Hello,

We run a travelling science and mobility exhibition. For next season we want a clear ball, 2 m across, that an adult and a child ride together, sitting inside and driving it across the hall. Visitors should see the riders from all sides, and it should be lit for evening shows. We need one, built by our own exhibit workshop. It's our centrepiece, so looks and safety come before cost.

The adult drives and weighs up to 80 kg, the child up to 40 kg. Top speed is 10 km/h. At a crawl it should turn within a radius of 6.5 m; wide curves are fine at speed. In normal starting and stopping the riders shouldn't be tipped more than 20 degrees. It runs indoors on smooth floors, but must hold on a 5 % ramp with both aboard.

From full speed it must stop within 10 m. The driver and an attendant on the floor must each be able to stop it, and that stop mustn't depend on software. It mustn't drive with a door open. The adult must be able to open a way out from inside, wherever the ball has come to rest. The riders need fresh air.

It has to pass our hall doors, 2.3 m wide and high, and our hoist lifts 700 kg, so it must weigh less than that empty. We want 45 minutes of riding on a charge, from our 48 V chargers, which have three-pole XLR plugs.

Our workshop does sheet metal, machining and plastics forming, with two fitters. For a single ball we won't pay for casting or injection moulds, and we have no certified welder.

Regards,
Exhibits team

**Design reasoning**

**What turns, and what stays with the riders**

A ball rolls when its mass centre moves ahead of its floor contact. The riders are 120 kg of that mass and must stay upright while the shell turns round them. So I need an inner vehicle that hangs low and drives the shell from inside.

A fixed shaft through the centre is the simplest bearing. It would cross the ball 1,000 mm above the floor, where the adult's knees are, so it's out. A cart with omnidirectional wheels on bare plastic could turn any way, but then the doors could end up underneath and the wheels would mark the view. I choose a four-wheeled cart on two ring rails, 900 apart. The ball then has one rolling axis, and its two ends are always at the riders' sides, which is where the doors go.

Side by side, the 550 wide seats would put each rider 275 off the middle. The driver alone would lean the ball with 80 x 9.81 x 0.275 = 216 Nm, nearly all the steering moment I find below. One behind the other, they nearly balance: 80 kg at 300 behind the axis against 40 kg at 480 ahead leaves 47 Nm. The adult sits behind and higher, on the battery box, and sees over the child. Five steel plates in the nose trim the cart; I estimate 4 degrees nose-down with both riders and 4 nose-up with the driver alone.

**A shell that is also the tyre**

Only the middle of the ball touches the floor. That band is acrylic with a 30.7 mm wall. The floor load stresses it to an estimated 12 MPa with both riders, which is over the 5 to 10 MPa usually allowed for lasting load on cast acrylic. It weighs 6.87 m² x 0.0307 m x 1,190 kg/m³ = 251 kg. At the same wall each side dome would weigh more than 90 kg, too much to lift off as a door. The domes carry only themselves, so they are 6 mm thick and about 20 kg each.

The band is four equal quarters, so one forming tool serves all. They are hot-formed from 40 mm slab into a hollow tool, which shapes the outside: the track has no step at the seams. Scarf joints give the cement area. The domes are formed from 8 mm sheet. Each has four 155 mm vents; the two domes together have 0.151 m² of opening. Three 55 mm ports near each crown would add only 0.014 m², and six more traps for an arm, so there are none. An arm through a vent would be crushed as the shell turns, so each needs a grille finer than a child's finger. The grilles must open from outside, since the attendant reaches the hooks and lifts the door through the vents.

Each rail is four aluminium arcs, rolled from bar and routed true, with doweled splices. Twenty shoulder screws hold each rail through the band. Their shoulders stop on the metal, so only a rubber washer under each head presses its cap on the acrylic.

**Driving by friction**

A 240 mm tyre inside a rail of 799 mm radius gives a ratio of 6.658. At 10 km/h the shell turns 159 deg/s and the wheels 176 rpm, slow enough for hub motors without gearbox or chain. Four at 12 Nm give 4 x 12 x 6.658 = 319 Nm, and 639 Nm peak.

My mass budget is 550 kg, but the pieces add up to about 629 kg empty, so 749 kg with riders. The shell's spin acts like another 270 kg. A start at 0.25 m/s² needs 1,019 x 0.25 x 1 m = 255 Nm, within the rating. The cart resists like a pendulum of about 1,170 Nm, so this holds it about 13 degrees off its trim; I estimate a peak of 14.

A 20 Nm spring-applied brake in each hub gives 533 Nm on the shell. The 5 % ramp asks for 749 x 9.81 x 0.05 = 367 Nm. At each tyre a brake needs 20 / 0.12 = 167 N of grip under about 1,170 N of load with the cart level, a friction of 0.14. Rubber lagging on the rails gives that easily.

At each wheel one roller guides the cart sideways and another runs behind the rail's lip, so the cart can't climb off. Eccentric studs set their 1 mm of play.

**Turning by leaning**

On a single rolling axis the ball can only turn by leaning. I slide a weight across under the deck. Moving the battery instead looks thrifty, but its 14.5 kg give 68 Nm and a radius of 17 m at best, and its power leads would have to flex. Four steel plates of 10.5 kg with their carriage make 51.8 kg. Over 480 mm to the right that's 51.8 x 9.81 x 0.48 = 244 Nm; over 430 mm to the left it's 219 Nm.

With both riders the whole mass centre lies an estimated 160 to 190 below the ball's centre, depending on how they sit. That gives 1,176 to 1,396 Nm of righting moment, a lean of 11.7 to 9.9 degrees, and a radius of 4.8 to 5.7 m at a crawl. To the left it's 10.5 to 8.9 degrees, and 5.4 to 6.4 m. More travel wouldn't help: the bolt caps meet the floor at 13.8 degrees, and at 12 they clear it by 8 mm. The ball also rocks as the weight moves, so the controller must pace the weight by the measured roll and shorten its stroke at speed; otherwise the ball could rock onto its caps.

The weight runs on two profile guides and a ball screw of 10 mm lead. A 200 W servo gives 360 N, and pulling the weight back uphill takes 51.8 x 9.81 x sin 12° = 106 N. Both travels count from a point 110 to the left, where the weight balances the control stack on the right. Rubber buffers end the stroke. At 480 mm to the left the weight would stand 37.5 mm into the opening of the deck's hatch. Two 50 mm posts on the nut block therefore meet the left buffer and its limit switch at 430 mm, and the weight stops 12.5 mm short of the opening.

**Frame, power and stopping**

The frame is bolted 30 x 60 slotted aluminium profile, sawn and drilled, since there is no welder. Deck, panels, forks and weights are laser-cut, some of them bent. Hubs and axles are turned, and odd-shaped pads and case corners are sintered in PA12. None of this needs a mould. Seats, harnesses, motors, brakes, guides and all electronics but the controller board are bought.

Battery, drives and controls all ride on the cart, so no wire crosses to the shell. Wheel leads leave through hollow axles. The pack holds 48 x 30 = 1,440 Wh.

A panel button, a radio stop, a switch at each door hook and a sensor at each door trip a safety relay. After 0.3 s it cuts the contactor, the brake supply and the drivers' torque, whatever the controller does. Opening a door trips it, and it can't be reset until a radio switch in each harness buckle is shut; an empty seat's buckle is fastened too. A buckle that opens during the ride doesn't trip it, since a hard stop would throw a loose rider.

Four hooks hold each dome, and headed pins carry it while it's unlatched. One hook can stop under the deck, so a loose hatch in the left wing gives the adult access.

**Getting a cart into a ball**

The band is glued and its rails are fitted first. The wired chassis goes in sideways through one open end, hung by its harness eyes, and is lowered on the rails. Guide rollers, nose, seats and doors follow. Service goes the same way: lift off a door, then the box and stack panels.

**Check against the brief**

- Size: met. The shell is 2,000 across; 2,053 over the caps at their widest, for 2,300 doors.
- Clear and lit: met, with acrylic all round, five LED strips and two ring lamps. The rails and the control stack hide small parts of the riders from the side.
- Riders of 80 and 40 kg: missed with this band. Seats and trim are laid out for them, but the band's 12 MPa is over the usual 10 and is to be tested; it has nothing in reserve, so smooth floors only. The wall must be thicker, with the rails and latch pads recut to suit, and proven under a rolling load on two formed quarters, with their glued scarf and bolt holes. 45 mm slab would give 34.5 mm and about 12 x (30.7 / 34.5)² x 780 / 749 = 9.9 MPa, barely inside and without the joints and holes. At that wall the groove behind the rail's lip would break through the rail's back, so the rail's section and its bolt seats have to be worked out anew.
- 10 km/h: met. A motor's 250 W at 12 Nm is 250 / 12 = 20.8 rad/s, or 199 rpm, against the 176 needed.
- Turning: at worst 5.7 m to the right and, with the weight's left stop at 430 mm, 6.4 m to the left by estimate, to be tested. At 10 km/h I expect more than 30 m.
- Tipping: 14 + 4 = 18 degrees on a level floor with eased starts and stops, to be tested. An emergency stop from full speed may swing the cart about 53 degrees, so harnesses are compulsory, and a switch in each buckle bars the start.
- Ramp: met facing up or down it, 533 against 367 Nm; the cart then hangs about 18 degrees off its trim. With both riders that's 18 + 4 = 22 degrees when it faces downhill, over the 20 for stopping, and 14 when it faces uphill. So it would have to stop there nose uphill, and the exhibits team has to say whether it can keep to that. Across the ramp the brakes don't act and the ball could lean onto its bolt caps, so it mustn't stand that way. The controller slides the weight uphill there; at worst, with uphill on the left and that stop at 430 mm, this leaves 367 - 219 = 148 Nm and 7 degrees. An emergency stop cuts the servo too, and the weight then stays where it is.
- Stopping: 1,019 kg x 2.78² / 2 / 533 N = 7.4 m, plus 0.8 m for the relay's delay. About 8 m if all four tyres keep their grip, but the cart's swing may unload two of them; to be tested. Only the emergency stop is that short: eased to 0.25 m/s², a stop takes 2.78² / (2 x 0.25) = 15 m, so a gentle stop from full speed misses the 10 m. Would 7 km/h do for the exhibits team? That takes 1.94² / (2 x 0.25) = 7.5 m, and leaves 2.5 m for easing in.
- Independent stop and door interlock: met by the circuit; the attendant's transmitter is still to be bought, and its range tested.
- Way out: missed with a wall against the left door; otherwise to be tested with the grilles shut, when the adult must lift the door by its hooks. With its left stop at 430 mm the weight never stands under the hatch's opening, and the left turn is still 6.4 m. Only the left wing has a hatch, so a wall against the left door leaves no way out: a hatch in the right wing, clear of its cables, has to be worked out.
- Fresh air: missed until the vents have their grilles, since an open vent can crush an arm. Still to be worked out is a catch that the attendant can open and a child can't. The air is to be tested with the grilles, which narrow the vents.
- Mass: to be weighed before hoisting. I estimate 629 kg against 700 with this band, 14 % over my budget, and 660 kg with the thicker one, which adds 6.87 x 0.0038 x 1,190 = 31 kg. Those 31 kg, and some 27 more for their spin, raise the ramp's pull to 383 Nm, the lean across it to 8 degrees, the emergency stop to 8.6 m and the tipping to 19 degrees; by estimate none passes its limit.
- Charge: riding time met, 62 minutes against 45 even at the full 1,400 W. The XLR socket takes the plugs, but I must ask the exhibits team whether its chargers suit a LiFePO4 pack and stay within the socket's 10 A.
- Own workshop: no casting, injection mould or weld is needed, but the PA12 parts must be sintered elsewhere. Whether the workshop has an oven for the slabs, and for annealing the glued band, is an open question to it.
- Cost: not costed.

With one door off the ball heels about 8 degrees, so it must be chocked to park and to board. Those chocks are still to be designed, for an adult on the sill, and without them nobody may board.

Not yet in the model that follows:

- Holding up its release: thicker band with its rails and latch pads, vent grilles, chocks, right-hand hatch.
- Can wait: the top speed.

design.py (build123d, millimetres) builds the pieces and their assembly, and ends with product, the parts list, where each made piece names the folder of its shop programs. Its other words: bodies: what moves as one, the first standing still; joins: how the copies of a body hold; joints: a tree, each at 0 in the pose drawn; stops: copies that meet at the end of a range; couples: gears, screws, belts and cables; rolls: how it runs on the floor; rocks: how it rocks; cables: drawn only; order: each copy with the way it comes from, and how far; show: about six seconds of the product at work; along: threaded on before the wire is fixed; carries: the load of its use; yearly: how many are made in a year; spec: the ratings, loads, sizes and flows of such a product; drives: what moves each axis; tools: tool points with their payload. Part 1 of 4:

FILE: design.py
"""Rideable sphere: a clear 2 m ball that a two-seat cart rolls from the inside.

Z is up, X is the rolling axis, and the nose points to -Y. An azimuth is measured about X, from the nose upward.
"""
from collections import namedtuple
from functools import cache
from math import asin, atan2, cos, degrees, hypot, radians, sin, sqrt, tan

from build123d import *
from build123d.topology.shape_core import SkipClean


# ---------------------------------------------------------------- shell
R = 1000
BAND_SHEET, WALL = 40, 30.7  # cast sheet thins to this wall as it is formed; the floor's load stresses it to 10 MPa empty and 12 MPa with riders
DOME_SHEET, DRAW = 8, 1.32  # a door carries only itself; its sheet thins by this ratio
DOME_WALL = round(DOME_SHEET / DRAW, 2)
R_IN, DOME_R = R - WALL, R - DOME_WALL
CENTRE = Vector(0, 0, R)
SEAM_X, SEAL_T, SEAL_W = 555, 3.5, 6  # the band's edge, and the lip seal between it and a door
SCARF, GLUE_LINE = 560, 0.16  # the sections overlap on planes this far from the axis; polymerising cement, annealed at 80 C
SECTION_AZIMUTHS = (-3, 87, 177, 267)
BOLTS_A_RAIL = 20
BOLT_PITCH = 360 // BOLTS_A_RAIL
SECTION_BOLTS = [-42 + BOLT_PITCH * k for k in range(5)]
SECTION_LATCH = -12
LATCH_AZIMUTHS = [a + SECTION_LATCH for a in SECTION_AZIMUTHS]
VENT_D, VENT_R = 155, 625
RAIL_X, RAIL_W, RAIL_R = 450, 50, 800
LIP_T, WEB_X, GROOVE_R, STEP_X, STEP_R = 10, 465, 838, 440, 857  # a groove in the rail's inboard flank takes the retaining rollers, with room for the tyres to give
RAIL_GAP, BOLT_SEAT_R, BOLT_SEAT_X, BOLT_SEAT_W = 1, 852, 443, 24  # between the ends of two arcs; the flats on which the shell bolts stop
RAIL_AZIMUTHS = (45, 135, 225, 315)
RAIL_BOLTS = [BOLT_PITCH * k for k in range(-2, 3)]
BEDDING_T, TAPE_T = 2, 1
SPLICE_R, SPLICE_W, SPLICE_T, SPLICE_HOLES, SPLICE_DOWEL, DOWEL_D, DOWEL_L = 820, 38, 6, (1.5, 7.5), 4.5, 6, 14
SPLICE_HALF = SPLICE_HOLES[-1] + 1.1  # a splice carries the ring's bending from arc to arc
CAP_D, CAP_TOP, CAP_BORE, CAP_HOLE = 28, 916, 20, 13
SHOULDER_BOLT = (12, 55, 16, 18, 9)  # ISO 7379 with an M10 thread: the shoulder's diameter and length, the thread's length, the head
CAP_WASHER_D, CAP_WASHER_T, CAP_SQUEEZE = 17, 6, 1  # a bolt stops on the rail; only this rubber presses its cap on the acrylic, with about 250 N
BOLT_HEAD = BOLT_SEAT_R + SHOULDER_BOLT[1]
CAP_DEPTH = CAP_TOP - BOLT_HEAD + CAP_WASHER_T - CAP_SQUEEZE
SLEEVE_D, SLEEVE_FLANGE, BOLT_HOLE = 17.4, 1.5, 18
BOLT_SLOPE = degrees(asin(RAIL_X / R))
BOLT_R = sqrt(R**2 - RAIL_X**2)
CAP_SEAT = BOLT_R + SLEEVE_FLANGE / cos(radians(BOLT_SLOPE))
LATCH_TILT = degrees(asin((SEAM_X + SEAL_T / 2) / R_IN))
LATCH_PIVOT, LATCH_PIN, LATCH_FACE, HOOK_T, LATCH_SWING = 42, -18, 20, 5, 65
HOOK_LEAD, HOOK_DRAW, CATCH_TRAVEL = 26, 5, 7  # over this angle a hook draws the door in so far; its catch slides back to free it
HOOK_R, HOOK_NOSE, NOSE_EDGE, NOSE_GAP = 80, 4, 4, 2  # only the nose on a hook's back comes within its switch's range, and only when it is shut
PAD_TOP, FOOT_TOP, KEEPER_FOOT, LATCH_FOOT = 8, 15, (-82, -7, 68), (25, 71, 58)  # feet: from, to and width
KEEPER_SCREWS = [(x, y) for x in (-72, -48) for y in (-26, 26)]
LATCH_SCREWS = [(x, y) for x in (35, 61) for y in (-20, 20)]
PIN_Y, PIN_INSIDE, PIN_FLANGE, PIN_THREAD = 54, 17, 4, 11  # a door pin stands beside each keeper, inside the band's edge
INSERT_L, INSERT_SUNK = 10, 3  # its threaded insert lies below the thread's run-out
PIN_D, PIN_NECK, PIN_HEAD, PIN_HEAD_Z, PIN_L, PIN_PLAY, SOCKET_L = 28, 10, 14, 21, 36, 0.3, 14
SOFT_WASHER_T = 1.5  # keeps a latch screw's head off the acrylic

# ---------------------------------------------------------------- frame and deck
DECK_Z, DECK_T, DECK_R = 560, 6, 850
UNDER = DECK_Z - DECK_T
DECK_HALF, DECK_FRONT, REAR_R = 270, -740, 825
DECK_REAR = round(sqrt(REAR_R**2 - DECK_HALF**2))
NOTCH_IN, NOTCH_OUT, NOTCH_Y = 385, 500, 630  # room for a rail
RELIEF_R, RELIEF_X, WING_X = 804, 670, 720  # room for the latches
BEAM_W, BEAM_H = 30, 60
BEAM_Z = UNDER - BEAM_H / 2
BEAM_UNDER = UNDER - BEAM_H
CORES = (-BEAM_H / 4, BEAM_H / 4)
MID_Y, MID_LENGTH = 130, 1560
END_Y, END_LENGTH = 560, 1030  # reaches past the wheels
LONG_X, NOSE_X = 330, 150
LONG_LENGTH = END_Y - MID_Y - BEAM_W
NOSE_LENGTH = -DECK_FRONT - END_Y - BEAM_W / 2
RUNNER_X, RUNNER_FRONT, RUNNER_REAR = 210, -620, DECK_REAR
RUNNER_TOP = DECK_Z + BEAM_W
CROSS_YS = (-END_Y, -MID_Y, MID_Y, END_Y)
WING_MID_XS, WING_END_X, WING_LONG_YS = (440, 645), 490, (200, 490)
HATCH, HATCH_X = (118, 276), 719  # lifts out of the left wing, so that a rider reaches the latch that has stopped under the deck
TREAD, TREAD_X, TREAD_POCKET = (265, 300, 8), 472, (16, 5)  # a tread plate over each front wheel's bolts
CLAMP_T = 4  # a plate under each pair of frame screws bridges the profile's slots
SENSOR_X, SENSOR_PITCH, SENSOR_TILT = 795, 44, 28  # sees whether a door is on
Slots = namedtuple("Slots", "size mouth lip wide floor deep core")
SERIES_30, SERIES_20 = Slots(30, 8.2, 2.2, 16.4, 10.4, 8.5, 6.8), Slots(20, 6.2, 1.8, 11, 5.8, 6, 5.2)

# ---------------------------------------------------------------- hub motors and guide rollers
TYRE_D, TYRE_W, WHEEL_Y = 240, 50, 360
AXLE_Z = R - sqrt((RAIL_R - TAPE_T - TYRE_D / 2) ** 2 - WHEEL_Y**2)
WHEEL_RATIO = round((RAIL_R - TAPE_T) / (TYRE_D / 2), 3)  # a wheel rolls inside its rail, so both turn the same way
RIM_D, RIM_BORE, RIM_PCD, FLANGE_D, FLANGE_T, HUB_D, HUB_Z = 176, 150, 163, 186, 5, 118, 46
BOSS_D, BOSS_Z, LIP_BORE, SPIGOT_Z, SPIGOT_BORE, HUB_BORE = 62, 53, 40, 22, 140, 110
WINDOW_R, WINDOW_W, WINDOW_ARC = 65, 8, 30
SEAT_D, BEARING_D, BEARING_W, BEARING_Z = 20, 47, 14, 37  # 6204
DISC_PCD, BEARING_GRIP, SEAT_PLAY = 96, 0.016, 0.02  # C3 bearings: the outer rings turn, in N7 seats; the inner ones stand and are clamped
SHAFT_D, COLLAR_D, COLLAR_Z, END_D, END_Z, FLAT = 25, 32, (-20, -8), 16, 83, 6.5
KEY_W, KEY_H, KEY_L, KEY_Z, KEY_DEPTH = 8, 7, 32, 10, 4  # DIN 6885 A
LEAD_BORE, LEAD_SLOT, LEAD_Z = 9, (18, 10), -18  # the leads bend out of the hollow axle through a slot
DISC_Z, DISC_T, DISC_GAP, DISC_D, DISC_PIN = 27, 5, 0.15, 108, 7  # the brake's disc floats between its armature and counter plate
PLUG_D, PLUG_L, PLUG_FOOT, PLUG_Y, PLUG_Z = 22, 60, 15, 295, 506  # each wheel's plug, on the inner face of a long member
PLUG_X = LONG_X - BEAM_W / 2 - PLUG_FOOT
FORK_GAP, FORK_W, FORK_T, FORK_FLANGE, FORK_BOLT, FORK_PITCH = 55, 220, 5, 50, 33, 85
FORK_H = UNDER - AXLE_Z
AXLE_SHOULDER = FORK_GAP - 0.5  # the cheek bears on the sleeve, not on the axle
ROLLER_D, RETAIN_D, ROLLER_W, ROLLER_NECK, ROLLER_PLAY = 60, 40, 16, 6, 1  # eccentric studs set the play
SIDE_ANGLE, RETAIN_ANGLE = 44, 50  # from the bottom of the rail
SIDE_FACE_R = RAIL_R + LIP_T / 2 - ROLLER_W / 2 - ROLLER_NECK
RETAIN_R = RAIL_R + LIP_T + ROLLER_PLAY + RETAIN_D / 2
BRACKET_X = RAIL_X - RAIL_W / 2 - ROLLER_PLAY - ROLLER_D / 2
BRACKET_W, BRACKET_PITCH = 40, 22  # bolted up under an end member, so that a side load pulls on its screws
SHANK_D, SHANK_L, SHANK_PLAIN, SHANK_PLAY, THROW = 12, 58, 37, 0.04, 1.5  # a stud turns in a reamed hole until its lock nut clamps it

# ---------------------------------------------------------------- moving weight
TRAVEL, LEAD, SCREW_Z = 480, 10, 522
LEFT_TRAVEL = 430  # the weight stops short of the hatch, so that an arm gets past it
LEAN = 12  # of the ball at full travel; the bolt caps stay off the floor
SLIDE_X = 110  # both travels count from here, where the weight balances the stack
SCREW_X = -130  # the screw's middle lies to the right, so that the servo ends short of the hatch; the weight runs on under the servo
BRIDGE_X, BRIDGE_T, BRIDGE_H = TRAVEL + 45, 20, 60
MOTOR_BRIDGE_X = BRIDGE_X + 100
BRIDGE_L = 2 * MID_Y - BEAM_W
SCREW_SEAT, SCREW_BEARING_D, SCREW_BEARING_W, SHOULDER_T, SHOULDER_D = 12, 28, 8, 4.2, 23  # 6001
BEARINGS_TOP, FLOAT = SHOULDER_T + 2 * SCREW_BEARING_W, 2  # the fixed pair stands proud for its retainer; the far bearing floats
RETAINER_PCD, RETAINER_T, STOP_Y, GUARD_Y = 40, 3, 42, 70
SWITCH_BACK = 7  # a limit switch stands this far behind its buffer's face, and sees 10 mm
SERVO_W, SERVO_L, SERVO_PILOT, SERVO_PCD = 60, 135, 50, 70  # 60 mm servo flange
TIE_D, TIE_SPIGOT, TIE_Y, TIE_WASHER_T = 20, 12, 75, 3  # two spigoted posts pilot the motor bridge on the bearing bridge
GUIDE_L, GUIDE_H, GUIDE_SCREWS, BLOCK_X, BLOCK_H, BLOCK_PITCH = 1200, 15, range(-570, 571, 60), 75, 28, 26  # size 15 guide
GUIDE_SEAT, GUIDE_SEAT_DEPTH = (-7.5, 8.5), 0.5  # milled in each mid member; a rail is pushed against its front shoulder
GUIDE_Z = BEAM_UNDER + GUIDE_SEAT_DEPTH
CARRIAGE_TOP, CARRIAGE_T = GUIDE_Z - BLOCK_H, 9.6  # ground flat from 10 mm plate
NUT_BLOCK_L, NUT_BLOCK_W, NUT_BLOCK_TOP, NUT_D, NUT_PCD, NUT_BOLT_Y = 50, 110, 548, 28, 38, 38  # ball nut 1610
WEIGHT_L, WEIGHT_W, PLATE_T, WEIGHT_PLATES = 215, 320, 20, 4
WEIGHT_BOLTS = [(x, y) for x in (-65, 65) for y in (-90, 90)]

# ---------------------------------------------------------------- nose
BALLAST_R, BALLAST_HALF, BALLAST_STEP, HANGER_T = 768, 230, 14, 12
BALLAST_REAR = -620  # trims the cart: it hangs 4 degrees nose-up with the driver alone, and as much nose-down with both riders
BALLAST_BOLTS = [(x, y) for x in (-NOSE_X, NOSE_X) for y in (-636, -682)]
LAMP_W, LAMP_H, LAMP_Y, LAMP_Z, LAMP_T, LAMP_PITCH, LAMP_TOP_DEPTH = 410, 132, -798, 595, 5, 135, 28
LAMP_FOOT_Y, LAMP_SCREW_Y = -690, -712
NOSE_FAN, NOSE_FAN_HOLES, FAN_T = 120, 105, 25
FAIRING = Plane(origin=(0, -655, 576), x_dir=(-1, 0, 0), z_dir=(0, 3, 4))  # Y runs up its underside
FAIRING_HALF, FAIRING_R, FAIRING_RIM_R, FAIRING_RIM_H, FAIRING_CENTRE, FAIRING_T = 385, 584, 618, 28, -272, 5
STRUT_X, STRUT_W, STRUT_T, STRUT_BEND, STRUT_TOE_Y = 245, 30, 10, 25, -600
FOOT_BAR_L, FOOT_BAR_YS, STUD_X = 530, (55, 200), 155  # two bars on the fairing take the front rider's feet to the struts

# ---------------------------------------------------------------- cases
POST, PANEL_T, EAR_T, EAR_HOLE, EAR_BOSS = 20, 3, 5.6, 19, 7.5
STACK_X, STACK_Y, STACK_LEVELS = (-625, -380, -300), (55, 415), (570, 700, 810, 920)
STACK_TOP = STACK_LEVELS[-1] + POST / 2
BOX_X, BOX_Y, BOX_LEVELS = (-RUNNER_X, RUNNER_X), (155, DECK_REAR - POST // 2), (600, 720)
BOX_TOP = BOX_LEVELS[-1] + POST / 2
CASE_FAN, CASE_FAN_HOLES, CASE_FAN_PITCH = 92, 82.5, 100
SHELF_Z, SHELF_T, SHELF_POSTS = 710, 5, [(x, y) for x in (-600, -405) for y in (80, 390)]
SHELF_TOP = SHELF_Z + SHELF_T
JOYSTICK_AT, JOYSTICK_HOLES, STOP_AT, DISPLAY_AT, DISPLAY_BASE = (-520, 205), 120, (-570, 350), (-540, 105), (56, 6)
RESET_AT = (-510, 350)
BATTERY, BATTERY_Y, STRAP_YS, STRAP_X, CLEAT_PITCH = (260, 330, 150), 565, (470, 660), 148, 70
STACK_GROMMET, BOX_GROMMET, GROMMET_HOLE, LEAD_HOLE = (-380, 195), (-130, 195), 56, 16
LOOM_Y, LOOM_X, SERVO_LEAD_X, REAR_LEAD_X = STACK_GROMMET[1], -735, 745, -100  # where cables hang under the frame
BOARD, BOARD_AT, BOARD_HOLES, BOARD_LIFT = (150, 100, 1.6), (-520, 250), [(x, y) for x in (-70, 0, 70) for y in (-45, 45)], 8
BOARD_PLUGS = {"supply": (66, 30), "lamps": (66, -4), "strips": (66, -26), "fans": (18, 41), "safety": (-18, 41),
               "inertial": (-50, 41), "bus": (18, -41), "computer": (-18, -41), "joystick": (-50, -41)}
# Units with two mounting ears: length, width and height, sockets on top, and where each stands
Unit = namedtuple("Unit", "size sockets places")
ON_WING = {"Wheel driver": Unit((146, 36, 100), 5, [(-505, 225), (-505, 318)]), "Servo driver": Unit((146, 36, 100), 5, [(-505, 170)]),
           "Splitter": Unit((120, 36, 40), 5, [(-505, 104)]), "Brake relay": Unit((60, 30, 70), 3, [(-460, 370)])}
ON_DECK = {"Converter": Unit((150, 75, 32), 4, [(70, 215)]), "Contactor": Unit((56, 56, 62), 3, [(-70, 330)]), "Fuse": Unit((70, 30, 30), 2, [(80, 335)]),
           "Branch fuses": Unit((80, 30, 30), 4, [(70, 285)])}
ON_SHELF = {"Computer": Unit((115, 105, 48), 4, [(-515, 128)]), "Safety relay": Unit((90, 22, 99), 7, [(-540, 322)]),
            "Radio receiver": Unit((70, 45, 25), 1, [(-530, 370)]), "Inertial unit": Unit((30, 36, 18), 1, [(-432, 345)])}

# ---------------------------------------------------------------- seats
SEAT_PLATE_T, SEAT_PLATE_Y, SEAT_PLATE_SCREWS = 6, (-620, -90), (-605, -105)
FRONT_SEAT, REAR_SEAT = Pos(0, -235, RUNNER_TOP + SEAT_PLATE_T), Pos(0, 545, BOX_TOP + PANEL_T)
PAN_HALF, MOUNT_Y, MOUNT_PITCH, MOUNT_FOOT_X, MOUNT_Z, MOUNT_T = 225, -185, 260, 178, 50, 4
EYE_X, EYE_Y, EYE_THREAD, EYE_SHANK, LAP_X, HANDLE_Y, HANDLE_PITCH = MOUNT_FOOT_X, 110, 11.11, 22, 150, 755, 100
FRAME_T, FRAME_POST, FRAME_CHORDS = 20, 32, (28, 18)  # two frames in the battery box tie the rear seat and its harness to the chassis
RECLINE, RECLINER_X, RECLINER_AT = 5, 254, (0, 30, 45)  # the recliners are drawn locked; released, a backrest tips 25 degrees forward
BACKREST = Pos(0, -30, 149) * Rot(-RECLINE, 0, 0)
SLOT_X, SLOT_Z, SLOT_L, SLOT_W, SLOT_SLANT = 157, 562, 165, 60, 39
# Backrest sections: height, half width, depth of the bolsters, depth of the middle, depth of the shell
BACK_ROWS = [(0, 205, 45, 35, 50), (25, 236, 85, 45, 66), (80, 250, 125, 50, 75), (160, 252, 140, 55, 75), (340, 242, 138, 48, 62), (420, 236, 105, 42, 55),
             (460, 246, 82, 40, 52), (500, 268, 72, 40, 50), (540, 274, 66, 40, 48), (580, 256, 60, 40, 45), (630, 204, 50, 40, 42), (662, 164, 44, 39, 39)]
LOW_BACK = BACK_ROWS + [(677, 140, 33, 31, 31), (684, 118, 15, 15, 15)]
HIGH_BACK = BACK_ROWS + [(692, 138, 44, 44, 38), (740, 118, 48, 52, 36), (810, 102, 48, 52, 32), (836, 88, 36, 38, 24), (846, 66, 15, 15, 12)]

# ================================================================ modelling aids
ON, BELOW = (Align.CENTER, Align.CENTER, Align.MIN), (Align.CENTER, Align.CENTER, Align.MAX)
CUT = Mode.SUBTRACT
X, Y, Z = Vector(1, 0, 0), Vector(0, 1, 0), Vector(0, 0, 1)
SIDES = (-1, 1)
PITCH = {3: 0.5, 4: 0.7, 5: 0.8, 6: 1, 8: 1.25, 10: 1.5, EYE_THREAD: 1.27, 12: 1.75, 16: 2}
CLEAR = {3: 3.4, 4: 4.5, 5: 5.5, 6: 6.6, 8: 9, 10: 11}
Bore = namedtuple("Bore", "at along d depth tap", defaults=(False,))
Bent = namedtuple("Bent", "start legs turns t r")  # a folded strip: where it starts on X, its straight lengths, its angles


def polar(r, angle):
    return r * cos(radians(angle)), r * sin(radians(angle))


def ring(pcd, count, start=0):
    return [polar(pcd / 2, start + 360 * k / count) for k in range(count)]


def square(a, b=None, at=(0, 0)):
    return [(at[0] + s * a / 2, at[1] + t * (b or a) / 2) for s in SIDES for t in SIDES]


def level(points, z):
    return [(x, y, z) for x, y in points]


def facing(at, way):
    """A place whose Z points along way."""
    return Plane(origin=at, z_dir=way).location


def shape(points, plane=Plane.XY, radius=0):
    """A polygon as a sketch, with its corners rounded."""
    with BuildSketch(plane) as sketch:
        Polygon(*points, align=None)
        if radius:
            fillet(sketch.vertices(), radius)
    return sketch.sketch


def half_section(points):
    return shape(points, Plane.XZ)


def drill(bores, **how):
    """Cuts holes in the open part. A thread is drawn at its major diameter, with three pitches of core hole under it."""
    tools = []
    for b in bores:
        tools.append(Solid.make_cylinder(b.d / 2, b.depth, Plane(origin=b.at, z_dir=b.along)))
        if b.tap:
            tools.append(Solid.make_cylinder((b.d - PITCH[b.d]) / 2, b.depth + 3 * PITCH[b.d], Plane(origin=b.at, z_dir=b.along)))
    with Locations((0, 0, 0)):
        add(tools, mode=CUT, **how)


def tapped_down(points, z, d, depth):
    return [Bore((x, y, z), -Z, d, depth, True) for x, y in points]


def holes(points, d):
    """Round holes in the open sketch."""
    with Locations(*points):
        Circle(d / 2, mode=CUT)


def leg_planes(bent):
    """The underside of each straight leg of a folded strip, with its origin where the leg starts."""
    planes, at, heading = [], Vector(bent.start, 0, 0), 0
    for length, turn in zip(bent.legs, (*bent.turns, 0)):
        planes.append(Plane(origin=at, x_dir=X.rotate(Axis.Y, -heading), z_dir=Z.rotate(Axis.Y, -heading)))
        radius = bent.r + bent.t if turn > 0 else -bent.r
        heading += turn
        at = at + planes[-1].x_dir * length + (planes[-1].z_dir - Z.rotate(Axis.Y, -heading)) * radius
    return planes


def folded(bent):
    """The section of a folded strip, in XZ."""
    planes, edges = leg_planes(bent), []
    for z in (0, bent.t):
        for plane, length, following in zip(planes, bent.legs, planes[1:] + [None]):
            end = plane.from_local_coords((length, 0, z))
            edges.append(Edge.make_line(plane.from_local_coords((0, 0, z)), end))
            if following:
                edges.append(Edge.make_tangent_arc(end, plane.x_dir, following.from_local_coords((0, 0, z))))
    for plane, x in ((planes[0], 0), (planes[-1], bent.legs[-1])):
        edges.append(Edge.make_line(plane.from_local_coords((x, 0, 0)), plane.from_local_coords((x, 0, bent.t))))
    return Face(Wire(edges))


def through_leg(bent, leg, points, d, tap=False):
    plane = leg_planes(bent)[leg]
    return [Bore(plane.from_local_coords((x, y, bent.t)), -plane.z_dir, d, bent.t, tap) for x, y in points]


# ================================================================ shell
def meridian(inside, low, high, zones):
    """The shell's wall between two heights along its axis, drawn in zones of latitude."""
    arcs = []
    for r in (R, inside):
        a, b = degrees(asin(low / r)), degrees(asin(min(high / r, 1)))
        at = lambda k: Plane.XZ.from_local_coords(polar(r, a + (b - a) * k / zones))
        arcs.append([Edge.make_three_point_arc(at(k), at(k + 0.5), at(k + 1)) for k in range(zones)])
    outer, inner = arcs
    return Face(Wire([*outer, Edge.make_line(outer[-1] @ 1, inner[-1] @ 1), *inner, Edge.make_line(inner[0] @ 0, outer[0] @ 0)]))


def latch_seat(angle, side=1):
    """On the inside of the band, at the door seam: X points to the door's crown, Z to the middle of the sphere."""
    normal = Vector(cos(radians(LATCH_TILT)), 0, side * sin(radians(LATCH_TILT)))
    crown = Vector(-sin(radians(LATCH_TILT)), 0, side * cos(radians(LATCH_TILT)))
    return Rot(0, 0, angle) * Plane(origin=normal * R_IN, x_dir=crown, z_dir=-normal).location


def latch_screw(x, y):
    """A latch screw's point on the outside of the shell, and the outward normal through it, as seen from the latch's seat."""
    normal = Vector(x, y, -R_IN).normalized()
    return Z * R_IN + normal * R, normal


def latch_bores(seat, screws, wall):
    found = [Plane(seat * facing(*latch_screw(x, y))) for x, y in screws]
    return [Bore(p.origin + p.z_dir, -p.z_dir, CLEAR[5] + 0.5, wall + 3) for p in found]


BAND_BORES = [Bore((*polar(BOLT_R + 10, a), s * RAIL_X), (*polar(-1, a), 0), BOLT_HOLE, 56) for a in SECTION_BOLTS for s in SIDES]
BAND_BORES += [b for s in SIDES for b in latch_bores(latch_seat(SECTION_LATCH, s), KEEPER_SCREWS, WALL)]
DOME_BORES = [Bore((x, y, 845), -Z, VENT_D, 170) for x, y in ring(2 * VENT_R, 4)]
DOME_BORES += [b for a in range(0, 360, 90) for b in latch_bores(latch_seat(a), LATCH_SCREWS, DOME_WALL)]


@cache
def make_band_section():
    """A quarter of the running band, about Z. Each overlaps the next in a scarf joint."""
    with SkipClean(), BuildPart() as part:
        add(Solid.revolve(meridian(R_IN, -SEAM_X, SEAM_X, 7), 140, Axis.Z).rotate(Axis.Z, -70), clean=False)
        add(Solid.make_box(R, 2 * R, 2 * R, Plane((SCARF + GLUE_LINE, SCARF - 2 * R, -R))), mode=Mode.INTERSECT, clean=False)
        drill(BAND_BORES, clean=False)
    return part.part


@cache
def make_dome():
    with SkipClean(), BuildPart() as part:
        add(Solid.revolve(meridian(DOME_R, SEAM_X + SEAL_T, R, 14), 360, Axis.Z).rotate(Axis.Z, 45), clean=False)
        drill(DOME_BORES, clean=False)
    return part.part


def on_sphere(radius, z):
    return sqrt(radius**2 - z**2), z


RAIL_IN, RAIL_OUT = RAIL_X - RAIL_W / 2, RAIL_X + RAIL_W / 2
RAIL_BACK = [on_sphere(R_IN - BEDDING_T, z) for z in (RAIL_OUT, RAIL_IN)]
RAIL_GROOVE = [(STEP_R, RAIL_IN), (STEP_R, STEP_X), (GROOVE_R, STEP_X), (GROOVE_R, WEB_X), (RAIL_R + LIP_T, WEB_X), (RAIL_R + LIP_T, RAIL_IN)]
RAIL_SECTION = [(RAIL_R, RAIL_IN), (RAIL_R, RAIL_OUT), *RAIL_BACK, *RAIL_GROOVE]
RAIL_HALF = 45 - degrees(RAIL_GAP / 2 / RAIL_R)
# These threads are spotted through the band's holes once both rails stand at their gauge
RAIL_BORES = [Bore((*polar(BOLT_SEAT_R, a), RAIL_X), (*polar(-1, a), 0), 10, BOLT_SEAT_R - GROOVE_R + 1, True) for a in RAIL_BOLTS]
RAIL_SCREW_BORES = tapped_down([polar(SPLICE_R, s * (45 - a)) for a in SPLICE_HOLES for s in SIDES], RAIL_OUT, 6, RAIL_OUT - WEB_X)
RAIL_DOWEL_BORES = [Bore((*polar(SPLICE_R, s * (45 - SPLICE_DOWEL)), RAIL_OUT), -Z, DOWEL_D, RAIL_OUT - WEB_X) for s in SIDES]


@cache
def make_rail_arc():
    with BuildPart() as part:
        revolve(shape(RAIL_SECTION, Plane.XZ.rotated((0, 0, -RAIL_HALF))), Axis.Z, 2 * RAIL_HALF)
        with BuildSketch(Plane.XY.offset(BOLT_SEAT_X)):
            with PolarLocations(BOLT_SEAT_R + 15, len(RAIL_BOLTS), RAIL_BOLTS[0], BOLT_PITCH * len(RAIL_BOLTS)):
                RectangleRounded(30, BOLT_SEAT_W, 5)
        extrude(amount=RAIL_W, mode=CUT)
        drill(RAIL_BORES + RAIL_SCREW_BORES + RAIL_DOWEL_BORES)
    return part.part


@cache
def make_bedding_strip():
    with BuildPart() as part:
        revolve(shape([*RAIL_BACK, *[on_sphere(R_IN, z) for z in (RAIL_IN, RAIL_X, RAIL_OUT)]], Plane.XZ.rotated((0, 0, -44.9))), Axis.Z, 89.8)
        drill([Bore((*polar(BOLT_R, a), RAIL_X), (*polar(-1, a), 0), CAP_HOLE + 1, 50) for a in RAIL_BOLTS])
    return part.part


@cache
def make_grip_tape():
    with BuildPart() as part:
        Cylinder(RAIL_R, RAIL_W)
        Hole(RAIL_R - TAPE_T)
    return part.part


@cache
def make_door_seal():
    """Its lip is drawn as the door bends it."""
    with BuildPart() as part:
        lip = [(0, 0), (SEAL_W, 0), (SEAL_W, 1), (1.6, 1), (SEAL_W - 0.5, SEAL_T - 0.5), (SEAL_W - 1, SEAL_T + 0.2), (0, 1)]
        revolve(half_section([(on_sphere(DOME_R, SEAM_X + SEAL_T)[0] + r, z) for r, z in lip]), Axis.Z)
    return part.part


SPLICE_SCREWS = [polar(SPLICE_R, s * a) for a in SPLICE_HOLES for s in SIDES]
SPLICE_DOWELS = [polar(SPLICE_R, s * SPLICE_DOWEL) for s in SIDES]
SPLICE_BORES = [Bore((x, y, SPLICE_T), -Z, DOWEL_D, SPLICE_T) for x, y in SPLICE_DOWELS]


@cache
def make_splice_plate():
    with BuildPart() as part:
        with BuildSketch() as sketch:
            Circle(SPLICE_R + SPLICE_W / 2)
            Circle(SPLICE_R - SPLICE_W / 2, mode=CUT)
            Polygon((0, 0), polar(R, -SPLICE_HALF), polar(R, SPLICE_HALF), align=None, mode=Mode.INTERSECT)
            fillet(sketch.vertices().filter_by(lambda v: abs(v.Y) > 1), 4)
            holes(SPLICE_SCREWS, CLEAR[6])
        extrude(amount=SPLICE_T)
        drill(SPLICE_BORES)
    return part.part


SHELL_SLOPE = Plane.XY.rotated((0, BOLT_SLOPE, 0))  # the shell's face under a bolt, which stands along Z
CAP_H = CAP_TOP - CAP_SEAT


@cache
def make_bolt_cap():
    with BuildPart() as part:
        with Locations((0, 0, CAP_H)):
            Cylinder(CAP_D / 2, 2 * CAP_H, align=BELOW)
        chamfer(part.edges().sort_by(Axis.Z)[-1], 1)
        split(bisect_by=SHELL_SLOPE)
        with Locations((0, 0, CAP_H)):
            CounterBoreHole(CAP_HOLE / 2, CAP_BORE / 2, CAP_DEPTH)
    return part.part


@cache
def make_bolt_sleeve():
    """Keeps bolt and cap off the acrylic."""
    with BuildPart() as part:
        Cylinder(CAP_D / 2, 60)
        split(bisect_by=SHELL_SLOPE)
        split(bisect_by=SHELL_SLOPE.offset(SLEEVE_FLANGE), keep=Keep.BOTTOM)
        Cylinder(SLEEVE_D / 2, 100)
        split(bisect_by=SHELL_SLOPE.offset(SLEEVE_FLANGE), keep=Keep.BOTTOM)
        split(bisect_by=SHELL_SLOPE.offset(1 - WALL))
        Hole(CAP_HOLE / 2)
    return part.part


def make_shell_bolt():
    d, length, screwed, head, high = SHOULDER_BOLT
    with BuildPart() as part:
        revolve(half_section([(0, -length - screwed), (4.4, -length - screwed), (5, 0.6 - length - screwed), (5, -length), (d / 2, -length), (d / 2, 0),
                              (head / 2, 0), (head / 2, high - 1), (head / 2 - 1, high), (0, high)]), Axis.Z)
        with BuildSketch(Plane.XY.offset(high)):
            RegularPolygon(3, 6, major_radius=False)
        extrude(amount=-5, mode=CUT)
    return part.part


# ================================================================ latches and door pins, in the frame of a latch's seat
OUTBOARD, INWARD = X.rotate(Axis.Y, LATCH_TILT), Z.rotate(Axis.Y, LATCH_TILT)  # along the rolling axis, and square toward it
DOOR_PIN = Plane(origin=INWARD * PIN_INSIDE + Y * PIN_Y, x_dir=Y, z_dir=OUTBOARD)


def by_pin(along, inward):
    """A point (x, z), measured from the foot of a door pin's cone."""
    point = DOOR_PIN.origin + OUTBOARD * along + INWARD * inward
    return point.X, point.Z


def latch_foot(foot, low, high):
    x0, x1, width = foot
    with BuildPart() as part:
        with BuildSketch(Plane.XY.offset(low)), Locations(((x0 + x1) / 2, 0)):
            RectangleRounded(x1 - x0, width, 5)
        extrude(amount=high - low)
    return part.part


def latch_holes(screws, d):
    return [Bore(at, -normal, d, WALL + FOOT_TOP + 5) for at, normal in (latch_screw(x, y) for x, y in screws)]


def pad(foot, screws, inside, rib, rib_w):
    """Beds a flat foot on a sphere of this radius; a rib beside the foot lies on the door pin's axis."""
    x0, x1, width = foot
    with BuildPart() as part:
        extrude(shape([(x0, -40), (x1, -40), (x1, PAD_TOP), (x0, PAD_TOP)], Plane.XZ.offset(width / 2)), width / 2 + PIN_Y, dir=Y)
        extrude(shape(rib, Plane.XZ.offset(-PIN_Y)), rib_w / 2, both=True)
        with Locations((0, 0, R_IN)):
            Sphere(inside, rotation=(90, 0, 0), mode=Mode.INTERSECT)
        drill(latch_holes(screws, CLEAR[5] + 0.5))
    return part.part


@cache
def make_keeper_pad():
    rib = [(KEEPER_FOOT[0], -40), (KEEPER_FOOT[1], -40), (KEEPER_FOOT[1], 0), by_pin(-PIN_FLANGE, -PIN_D / 2), by_pin(-PIN_FLANGE, PIN_D / 2),
           by_pin(-20, 8), (-30, 18), (KEEPER_FOOT[0], 18)]
    with BuildPart() as part:
        add(pad(KEEPER_FOOT, KEEPER_SCREWS, R_IN - GLUE_LINE, rib, PIN_D + 2))
        drill([Bore(DOOR_PIN.offset(-PIN_FLANGE).origin, -OUTBOARD, 9, INSERT_SUNK + INSERT_L)])
    return part.part


@cache
def make_latch_pad():
    """Its funnel finds a door pin from 11 mm off; behind the funnel's throat there is room for the pin's head."""
    rib = [by_pin(1, -60), (LATCH_FOOT[1], -40), (LATCH_FOOT[1], PAD_TOP), (50, PAD_TOP), by_pin(SOCKET_L, 18), by_pin(1, 18)]
    throat = PIN_HEAD / 2 + PIN_PLAY
    socket = [(0, 0), (PIN_D / 2 + PIN_PLAY, 0), (throat, (PIN_D - PIN_HEAD) / 2), (throat, SOCKET_L), (throat + 2.7, SOCKET_L), (throat + 2.7, PIN_L + 2), (0, PIN_L + 2)]
    with BuildPart() as part:
        add(pad(LATCH_FOOT, LATCH_SCREWS, DOME_R, rib, 36))
        revolve(DOOR_PIN * half_section(socket), Axis(DOOR_PIN.origin, OUTBOARD), mode=CUT)
    return part.part


PIN_NOSE = [(2, PIN_L), (PIN_HEAD / 2, PIN_HEAD_Z + 2)]
PIN_WAIST = [(PIN_HEAD / 2, PIN_HEAD_Z), (PIN_NECK / 2, PIN_HEAD_Z - (PIN_HEAD - PIN_NECK) / 2), (PIN_NECK / 2, (PIN_D - PIN_NECK) / 2)]
PIN_STUB = [(3.2, -PIN_FLANGE - PIN_THREAD), (4, 0.8 - PIN_FLANGE - PIN_THREAD), (4, -PIN_FLANGE), (PIN_D / 2, -PIN_FLANGE)]
PIN_BORES = [Bore((PIN_NECK / 2, 0, SOCKET_L), -X, 3, PIN_NECK)]  # for a tommy bar


@cache
def make_door_pin():
    """Its cone centres a shut door. An unlatched one drops on the necks of its four pins and hangs behind their heads until it is lifted"""
    with BuildPart() as part:
        revolve(half_section([(0, PIN_L), *PIN_NOSE, *PIN_WAIST, (PIN_D / 2, 0), *PIN_STUB[::-1], (0, PIN_STUB[0][1])]), Axis.Z)
        drill(PIN_BORES)
    return part.part


@cache
def make_latch_keeper():
    with BuildPart() as part:
        add(latch_foot(KEEPER_FOOT, PAD_TOP, FOOT_TOP))
        with Locations((LATCH_PIN, 0, FOOT_TOP)):
            Cylinder(10, LATCH_FACE - FOOT_TOP - 1, align=ON)
            Cylinder(5, LATCH_FACE + HOOK_T + 1 - FOOT_TOP, align=ON)
        with Locations((LATCH_PIN, 0, LATCH_FACE + HOOK_T + 1)):
            Cylinder(9, 3, align=ON)
        drill(latch_holes(KEEPER_SCREWS, 5))
    return part.part


def make_latch_switch():
    """Senses the nose of a shut hook"""
    with BuildPart() as part:
        add(latch_foot((KEEPER_FOOT[0] + 4, LATCH_PIVOT - HOOK_R - HOOK_NOSE - NOSE_GAP, 28), FOOT_TOP, FOOT_TOP + 11))
    return part.part


@cache
def make_latch_base():
    with BuildPart() as part:
        add(latch_foot(LATCH_FOOT, PAD_TOP, FOOT_TOP))
        with Locations((LATCH_PIVOT, 0, FOOT_TOP)):
            Cylinder(13, LATCH_FACE - FOOT_TOP, align=ON)
            Cylinder(5, LATCH_FACE + HOOK_T + 1 - FOOT_TOP, align=ON)
        with Locations((LATCH_PIVOT, 0, LATCH_FACE + HOOK_T + 0.1)):
            Cylinder(9, 3, align=ON)
        with Locations((LATCH_PIVOT + 12, 0, FOOT_TOP)):
            Box(10, 6.1, LATCH_FACE - FOOT_TOP, align=ON, mode=CUT)
        drill(latch_holes(LATCH_SCREWS, 5))
    return part.part


@cache
def make_latch_lever():
    """A hook that swings round the keeper's pin and draws it in along a ramp, with its handle. The pivot is Z."""
    reach, tip = LATCH_PIVOT - LATCH_PIN, 180 - HOOK_LEAD
    ramp = [polar(reach + 5.05 + HOOK_DRAW * k / 4, 180 - HOOK_LEAD * k / 4) for k in range(5)]
    with BuildPart() as part:
        with BuildSketch():
            Circle(HOOK_R)
            Polygon((0, 0), polar(R, tip), (-R, -14), (0, -14), align=None, mode=Mode.INTERSECT)
            Polygon((-HOOK_R - HOOK_NOSE, -14), (-reach, -14), (-reach, NOSE_EDGE), (-HOOK_R - HOOK_NOSE, NOSE_EDGE), align=None)
            add(shape([(-reach, -14), (105, -14), (105, 14), (-reach, 14)], radius=5))
            Polygon(*ramp, polar(reach, tip - 15), (5.05 - reach + 10, 30), (5.05 - reach, 0), align=None, mode=CUT)
            holes([(-reach, 0), (0, 0)], 10.1)
            with Locations((27 + CATCH_TRAVEL / 2, 0)):
                Rectangle(10.1 + CATCH_TRAVEL, 6.1, mode=CUT)
        extrude(amount=HOOK_T)
        with Locations((79, 0, HOOK_T / 2)):
            Box(58, 32, 11)
        fillet(part.edges().filter_by(Axis.X).filter_by(lambda e: abs(e.center().Y) > 15 and e.center().X > 0), 3)
    return part.part


@cache
def make_latch_catch():
    """A sprung thumb slide in the lever; its bolt stands in the base's notch while the hook is shut."""
    side = [(7.2, -4.5), (34, -4.5), (34, -0.05), (32, -0.05), (32, HOOK_T + 1), (22, HOOK_T + 1), (22, -0.05), (7.2, -0.05)]
    with BuildPart() as part:
        extrude(shape(side, Plane.XZ), 3, both=True)
        with Locations((28, 0, HOOK_T + 0.05)):
            Box(24, 16, 4, align=ON)
    return part.part


# ================================================================ slotted profiles
def profile_outline(series, cells=1):
    """A T-slot profile's outline, one cell wide in X and cells high in Y."""
    s, points = series, []
    shoulder = s.deep - (s.wide - s.floor) / 2
    flank = [(s.mouth / 2, 0), (s.mouth / 2, s.lip), (s.wide / 2, s.lip), (s.wide / 2, shoulder), (s.floor / 2, s.deep)]
    slot = [(-u, v) for u, v in flank] + flank[::-1]
    for quarter, (count, other) in enumerate(((1, cells), (cells, 1)) * 2):
        half = count * s.size / 2
        side = [(1 - half, 0), *[(u + (k + 0.5) * s.size - half, v) for k in range(count) for u, v in slot], (half - 1, 0)]
        for u, v in side:
            p = Vector(u, v - other * s.size / 2).rotate(Axis.Z, 90 * quarter)
            points.append((round(p.X, 3), round(p.Y, 3)))
    return points


def profile_cores(series, cells=1):
    return [(0, (k + 0.5 - cells / 2) * series.size) for k in range(cells)]


PROFILE_VOID = [(-12.6, -4.6), (12.6, -4.6), (12.6, 4.6), (-12.6, 4.6)]
Cut = namedtuple("Cut", "series cells length bores", defaults=((),))  # a length of profile along Z, about its middle


def profile(cut):
    with BuildPart() as part:
        with BuildSketch():
            Polygon(*profile_outline(cut.series, cut.cells), align=None)
            holes(profile_cores(cut.series, cut.cells), cut.series.core)
            if cut.cells > 1:
                Polygon(*PROFILE_VOID, align=None, mode=CUT)
        extrude(amount=cut.length / 2, both=True)
        if cut.bores:
            drill(cut.bores)
    return part.part


def across(stations, d=CLEAR[8]):
    return [Bore((BEAM_W / 2, y, z), -X, d, BEAM_W) for z in stations for y in CORES]


def upright(stations, height=BEAM_H):
    return [Bore((0, height / 2, z), -Y, CLEAR[8], height) for z in stations]


def tapped_cores(length, ends=SIDES):
    return [Bore((0, y, s * length / 2), Z * -s, 8, 22, True) for s in ends for y in CORES]


BRIDGE_STATIONS = [SCREW_X + x for x in (-BRIDGE_X - BRIDGE_T / 2, BRIDGE_X + BRIDGE_T / 2, MOTOR_BRIDGE_X + BRIDGE_T / 2)]
BRACKET_XS = [s * (BRACKET_X + t * BRACKET_PITCH / 2) for s in SIDES for t in SIDES]
NOSE_MIDDLE, SPINE_Z = DECK_FRONT + NOSE_LENGTH / 2, BEAM_UNDER + BEAM_W / 2
SPINE_BORES = [Bore((BEAM_W / 2, SPINE_Z - BEAM_Z, x), -X, CLEAR[8], BEAM_W) for x in CORES]
RUNNER_MIDDLE = (RUNNER_FRONT + RUNNER_REAR) / 2
RUNNER_BORES = [Bore((0, BEAM_W / 2, y - RUNNER_MIDDLE), -Y, d, depth) for y in CROSS_YS for d, depth in ((CLEAR[6], BEAM_W), (11, 3))]
span = lambda ends: ends[-1] - ends[0] - POST
CUTS = {
    "Mid cross member": Cut(SERIES_30, 2, MID_LENGTH, across((-LONG_X, LONG_X, *BRIDGE_STATIONS))),
    "Front cross member": Cut(SERIES_30, 2, END_LENGTH, across((-LONG_X, -NOSE_X, NOSE_X, LONG_X)) + SPINE_BORES + upright(BRACKET_XS)),
    "Rear cross member": Cut(SERIES_30, 2, END_LENGTH, across((-LONG_X, LONG_X)) + upright((*BRACKET_XS, -MOUNT_FOOT_X, MOUNT_FOOT_X))),
    "Long member": Cut(SERIES_30, 2, LONG_LENGTH, tapped_cores(LONG_LENGTH)),
    "Nose member": Cut(SERIES_30, 2, NOSE_LENGTH, tapped_cores(NOSE_LENGTH, (1,)) + upright(y - NOSE_MIDDLE for _, y in BALLAST_BOLTS[:2])),
    "Runner": Cut(SERIES_30, 1, RUNNER_REAR - RUNNER_FRONT, RUNNER_BORES),
    "Foot bar": Cut(SERIES_30, 1, FOOT_BAR_L, upright((-STRUT_X, -STUD_X, STUD_X, STRUT_X), BEAM_W)),
    "Stack sill": Cut(SERIES_20, 1, span(STACK_X), [Bore((0, POST / 2, STACK_X[1] - (STACK_X[0] + STACK_X[2]) / 2), -Y, CLEAR[5], POST)]),
    "Stack long rail": Cut(SERIES_20, 1, span(STACK_Y)),
    "Stack short rail": Cut(SERIES_20, 1, span(STACK_X[:2])),
    "Stack step rail": Cut(SERIES_20, 1, span(STACK_X[1:])),
    "Stack low post": Cut(SERIES_20, 1, span(STACK_LEVELS[:2])),
    "Stack high post": Cut(SERIES_20, 1, span(STACK_LEVELS[2:])),
    "Box long rail": Cut(SERIES_20, 1, span(BOX_Y)),
    "Box short rail": Cut(SERIES_20, 1, span(BOX_X)),
    "Box post": Cut(SERIES_20, 1, span(BOX_LEVELS)),
}


def make_mid_cross_member():
    with BuildPart() as part:
        add(profile(CUTS["Mid cross member"]))
        with Locations((sum(GUIDE_SEAT) / 2, -BEAM_H / 2)):
            Box(GUIDE_SEAT[1] - GUIDE_SEAT[0], 2 * GUIDE_SEAT_DEPTH, MID_LENGTH, mode=CUT)
    return part.part


def make_front_cross_member():
    return profile(CUTS["Front cross member"])


def make_rear_cross_member():
    return profile(CUTS["Rear cross member"])


def make_long_member():
    return profile(CUTS["Long member"])


def make_nose_member():
    return profile(CUTS["Nose member"])


def make_runner():
    return profile(CUTS["Runner"])


def make_foot_bar():
    return profile(CUTS["Foot bar"])


def make_stack_sill():
    return profile(CUTS["Stack sill"])


def make_stack_long_rail():
    return profile(CUTS["Stack long rail"])


def make_stack_short_rail():
    return profile(CUTS["Stack short rail"])


def make_stack_step_rail():
    return profile(CUTS["Stack step rail"])


def make_stack_low_post():
    return profile(CUTS["Stack low post"])


def make_stack_high_post():
    return profile(CUTS["Stack high post"])


def make_box_long_rail():
    return profile(CUTS["Box long rail"])


def make_box_short_rail():
    return profile(CUTS["Box short rail"])


def make_box_post():
    return profile(CUTS["Box post"])

@cache
def make_slot_nut(d):
    """Its origin is on the profile's face; it lies along X, under the lips."""
    s = SERIES_30
    flank = [(s.mouth / 2 - 0.2, -0.3), (s.mouth / 2 - 0.2, -s.lip), (7.8, -s.lip), (7.8, -5.4), (5.6, -7.6)]
    with BuildPart() as part:
        extrude(shape([(-u, v) for u, v in flank] + flank[::-1], Plane.YZ), 10, both=True)
        Hole(d / 2)
    return part.part


def make_clamp_plate():
    with BuildPart() as part:
        with BuildSketch():
            RectangleRounded(BEAM_W - 2, BEAM_H - 2, 3)
            holes([(0, y) for y in CORES], CLEAR[8])
        extrude(amount=CLAMP_T)
    return part.part


def hanger(width, depth):
    """A loop on an adhesive pad; the cables run along Y, and the pad is z = 0."""
    with BuildPart() as part:
        Box(width + 4, 26, 2, align=BELOW)
        with BuildSketch(Plane.XZ), Locations((0, -2 - depth / 2)):
            RectangleRounded(width + 3, depth + 3, 4.5)
            RectangleRounded(width, depth, 3, mode=CUT)
        extrude(amount=4, both=True)
    return part.part


def make_loom_hanger():
    return hanger(54, 34)


def make_cable_clip():
    return hanger(26, 11)


# ================================================================ deck
def ears(units):
    return [(x + s * (u.size[0] / 2 + 6), y) for u in units.values() for x, y in u.places for s in SIDES]


def fork_bolts(side):
    return [(side * RAIL_X + s * (FORK_GAP + FORK_BOLT), t * WHEEL_Y + k * FORK_PITCH) for s in SIDES for t in SIDES for k in (-1, 0, 1)]


def wing_screws(side):
    rear = [(x, MID_Y) for x in WING_MID_XS] + [(WING_END_X, END_Y)] + [(LONG_X, y) for y in WING_LONG_YS]
    return [(side * x, t * y) for x, y in rear for t in SIDES]


def sensor_screws(side):
    return [(side * SENSOR_X, t * SENSOR_PITCH / 2) for t in SIDES]


RUNNER_BOLTS = [(s * RUNNER_X, y) for s in SIDES for y in CROSS_YS]
LAMP_SCREWS = [(s * NOSE_X, LAMP_SCREW_Y) for s in SIDES]
BRACKET_SCREWS = [(x, t * END_Y) for x in BRACKET_XS for t in SIDES]
FRAME_POSTS = [REAR_SEAT.position.Y + y for y in (MOUNT_Y - MOUNT_PITCH / 2, MOUNT_Y + MOUNT_PITCH / 2, EYE_Y)]
FRAME_SCREWS, FRAME_BOLTS = ([(s * MOUNT_FOOT_X, y) for s in SIDES for y in ys] for ys in (FRAME_POSTS[::2], [END_Y]))
STRAP_SCREWS = [(s * STRAP_X, y) for s in SIDES for y in STRAP_YS]
CLEAT_Y = BATTERY[1] / 2 + 0.5 + 16
CLEAT_SCREWS = square(CLEAT_PITCH, 2 * CLEAT_Y, (0, BATTERY_Y))
STRUT_SCREWS, STRUT_BOLTS = ([(s * STRUT_X, y) for s in SIDES] for y in (STRUT_TOE_Y, -END_Y))
STACK_RODS = [(x, y) for x in STACK_X for y in STACK_Y]
DECK_BORES = tapped_down(ears(ON_DECK), DECK_T, 4, DECK_T) + tapped_down(STRAP_SCREWS + CLEAT_SCREWS + STRUT_SCREWS, DECK_T, 6, DECK_T)
LEFT_WING_BORES = tapped_down(sensor_screws(1), DECK_T, 4, DECK_T)
RIGHT_WING_BORES = tapped_down(ears(ON_WING) + sensor_screws(-1), DECK_T, 4, DECK_T) + tapped_down(STACK_RODS + SHELF_POSTS, DECK_T, 5, DECK_T)
at_x = lambda radius, x: (x, sqrt(radius**2 - x**2))
WING_CORNER, WING_RELIEF, WING_SHOULDER = (NOTCH_OUT, NOTCH_Y), at_x(RELIEF_R, RELIEF_X), at_x(DECK_R, WING_X)
HORN = at_x(REAR_R, NOTCH_IN)


def wing_edge(side):
    """The outer edge of a wing, from the front rail notch to the rear one."""
    corner, relief, shoulder = ([(side * x, t * y) for t in SIDES] for x, y in (WING_CORNER, WING_RELIEF, WING_SHOULDER))
    crown = [(side * x, t * y) for x, y in [at_x(RELIEF_R, (NOTCH_OUT + RELIEF_X) / 2)] for t in SIDES]
    return [Edge.make_three_point_arc(corner[0], crown[0], relief[0]), Edge.make_line(relief[0], shoulder[0]),
            Edge.make_three_point_arc(shoulder[0], (side * DECK_R, 0), shoulder[1]),
            Edge.make_line(shoulder[1], relief[1]), Edge.make_three_point_arc(relief[1], crown[1], corner[1])]


def wing(side):
    at = lambda x, y: (side * x, y)
    with BuildPart() as part:
        with BuildSketch():
            with BuildLine():
                add(wing_edge(side))
                Polyline(at(*WING_CORNER), at(NOTCH_IN, NOTCH_Y), at(*HORN), at(DECK_HALF, DECK_REAR), at(DECK_HALF, DECK_FRONT),
                         at(NOTCH_IN, DECK_FRONT), at(NOTCH_IN, -NOTCH_Y), at(NOTCH_OUT, -NOTCH_Y))
            make_face()
            holes(fork_bolts(side) + [(x, y) for x, y in BRACKET_SCREWS if x * side > 0], CLEAR[8])
            holes(wing_screws(side), CLEAR[6])
        extrude(amount=DECK_T, dir=Z)
    return part.part


def make_left_wing():
    with BuildPart() as part:
        add(wing(1))
        with BuildSketch(), Locations((HATCH_X, 0)):
            RectangleRounded(*HATCH, 12)
        extrude(amount=DECK_T, mode=CUT)
        drill(LEFT_WING_BORES)
    return part.part


def make_wing_hatch():
    with BuildPart() as part:
        with BuildSketch():
            RectangleRounded(HATCH[0] - 1, HATCH[1] - 1, 11.5)
            holes([(0, 0)], 26)
        extrude(amount=DECK_T)
    return part.part


TREAD_POCKETS = [(x - TREAD_X, y + WHEEL_Y) for x, y in fork_bolts(1) if y < 0]


def make_tread_plate():
    with BuildPart() as part:
        with BuildSketch():
            RectangleRounded(*TREAD[:2], 8)
        extrude(amount=TREAD[2])
        drill([Bore((x, y, 0), Z, *TREAD_POCKET) for x, y in TREAD_POCKETS])
    return part.part


def make_right_wing():
    with BuildPart() as part:
        add(wing(-1))
        with Locations(STACK_GROMMET):
            Hole(GROMMET_HOLE / 2)
        drill(RIGHT_WING_BORES)
    return part.part


def make_centre_deck():
    with BuildPart() as part:
        with BuildSketch():
            with Locations((0, (DECK_FRONT + DECK_REAR) / 2)):
                Rectangle(2 * DECK_HALF - 1, DECK_REAR - DECK_FRONT)
            holes(RUNNER_BOLTS + LAMP_SCREWS, CLEAR[6])
            holes(BALLAST_BOLTS + STRUT_BOLTS + FRAME_SCREWS + FRAME_BOLTS, CLEAR[8])
            holes([BOX_GROMMET], GROMMET_HOLE)
        extrude(amount=DECK_T)
        drill(DECK_BORES)
    return part.part


def led_strip(edges, pitch=33):
    """Self-adhesive strip, 10 high, on the right of a run of edges; Z = 0 is the deck's top."""
    with BuildPart() as part:
        for edge in edges:
            out = lambda u: (edge % u).cross(Z)
            start = Plane(origin=edge @ 0, x_dir=out(0), z_dir=-(edge % 0))
            sweep(shape([(0, 0), (2, 0), (2, -10), (0, -10)], start), edge)
            count = round(edge.length / pitch)
            with Locations(*[facing(edge @ u + out(u) * 1.5 - Z * 5, out(u)) for u in ((k + 0.5) / count for k in range(count))]):
                Box(6, 6, 2, align=ON)
        for edge in edges[1:]:
            with Locations(edge @ 0):
                Cylinder(2.5, 10, align=BELOW)
        extrude(Face(Wire([*edges, Edge.make_line(edges[-1] @ 1, (0, 0, 0)), Edge.make_line((0, 0, 0), edges[0] @ 0)])), 10, dir=-Z, mode=CUT)
    return part.part


@cache
def make_side_led_strip():
    return led_strip(wing_edge(1))


def make_rear_led_strip():
    corners = [HORN, (DECK_HALF, DECK_REAR), (-DECK_HALF, DECK_REAR), (-HORN[0], HORN[1])]
    return led_strip([Edge.make_line(a, b) for a, b in zip(corners, corners[1:])])


@cache
def make_front_led_strip():
    return led_strip([Edge.make_line((-50, DECK_FRONT), (50, DECK_FRONT))])


def make_door_sensor():
    """It hangs under z = 0, and looks along X and down, square at the door."""
    with BuildPart() as part:
        with BuildSketch():
            RectangleRounded(20, SENSOR_PITCH + 12, 3)
            holes([(0, s * SENSOR_PITCH / 2) for s in SIDES], CLEAR[4])
        extrude(amount=-3)
        Box(30, 28, 26, align=BELOW)
        with Locations(facing((6, 0, -12), X.rotate(Axis.Y, SENSOR_TILT))):
            Cylinder(9, 18, align=ON)
    return part.part


def make_grommet(hole, t):
    r = hole / 2
    with BuildPart() as part:
        revolve(half_section([(r - 3, -2), (r + 1.5, -2), (r + 1.5, 0), (r, 0), (r, t), (r + 3, t), (r + 3, t + 2), (r - 3, t + 2)]), Axis.Z)
    return part.part


# ================================================================ hub motor: Z is the axle, pointing outboard, and X points up
FORK = Bent(-30, (30 + FORK_H - 2 * FORK_T, FORK_FLANGE - 2 * FORK_T), (90,), FORK_T, FORK_T)
FORK_BORES = through_leg(FORK, 1, [(FORK_BOLT - 2 * FORK_T, k * FORK_PITCH) for k in (-1, 0, 1)], CLEAR[8])


@cache
def make_fork_cheek():
    knee = FORK_H - 24
    with BuildPart() as part:
        extrude(folded(FORK), FORK_W / 2, both=True)
        with BuildSketch() as sketch:
            Polygon((-26, -20), (knee, -FORK_W / 2), (FORK_H, -FORK_W / 2), (FORK_H, FORK_W / 2), (knee, FORK_W / 2), (-26, 20), align=None)
            fillet(sketch.vertices().group_by(Axis.X)[0], 22)
            add(shape([(32, 0), (knee - 14, -58), (knee - 14, 58)], radius=8), mode=CUT)
        extrude(amount=FORK_FLANGE, mode=Mode.INTERSECT)
        with BuildSketch():
            Circle(END_D / 2 + 0.15)
            split(bisect_by=Plane.YZ.offset(FLAT + 0.15), keep=Keep.BOTTOM)
        extrude(amount=FORK_T, mode=CUT)
        drill(FORK_BORES)
    return part.part


def axle_steps(side):
    """The axle's outline (radius, z) from one end to the collar."""
    collar, seat = COLLAR_Z[side > 0], (SEAT_D - SEAT_PLAY) / 2
    steps = [(END_D / 2 - 1.5, END_Z), (END_D / 2, END_Z - 1.5), (END_D / 2, AXLE_SHOULDER), (seat - 0.5, AXLE_SHOULDER), (seat, AXLE_SHOULDER - 0.5),
             (seat, BEARING_Z), (SHAFT_D / 2 - 0.5, BEARING_Z), (SHAFT_D / 2, BEARING_Z - 0.5)]
    return [(r, side * z) for r, z in steps] + [(SHAFT_D / 2, collar), (COLLAR_D / 2, collar)]


LEAD_DEPTH, CENTRE_HOLE, LEAD_MOUTH = END_Z + LEAD_Z + LEAD_SLOT[0] / 2 - 2, 3.5, 9  # the last two: depths of 60 degree centres
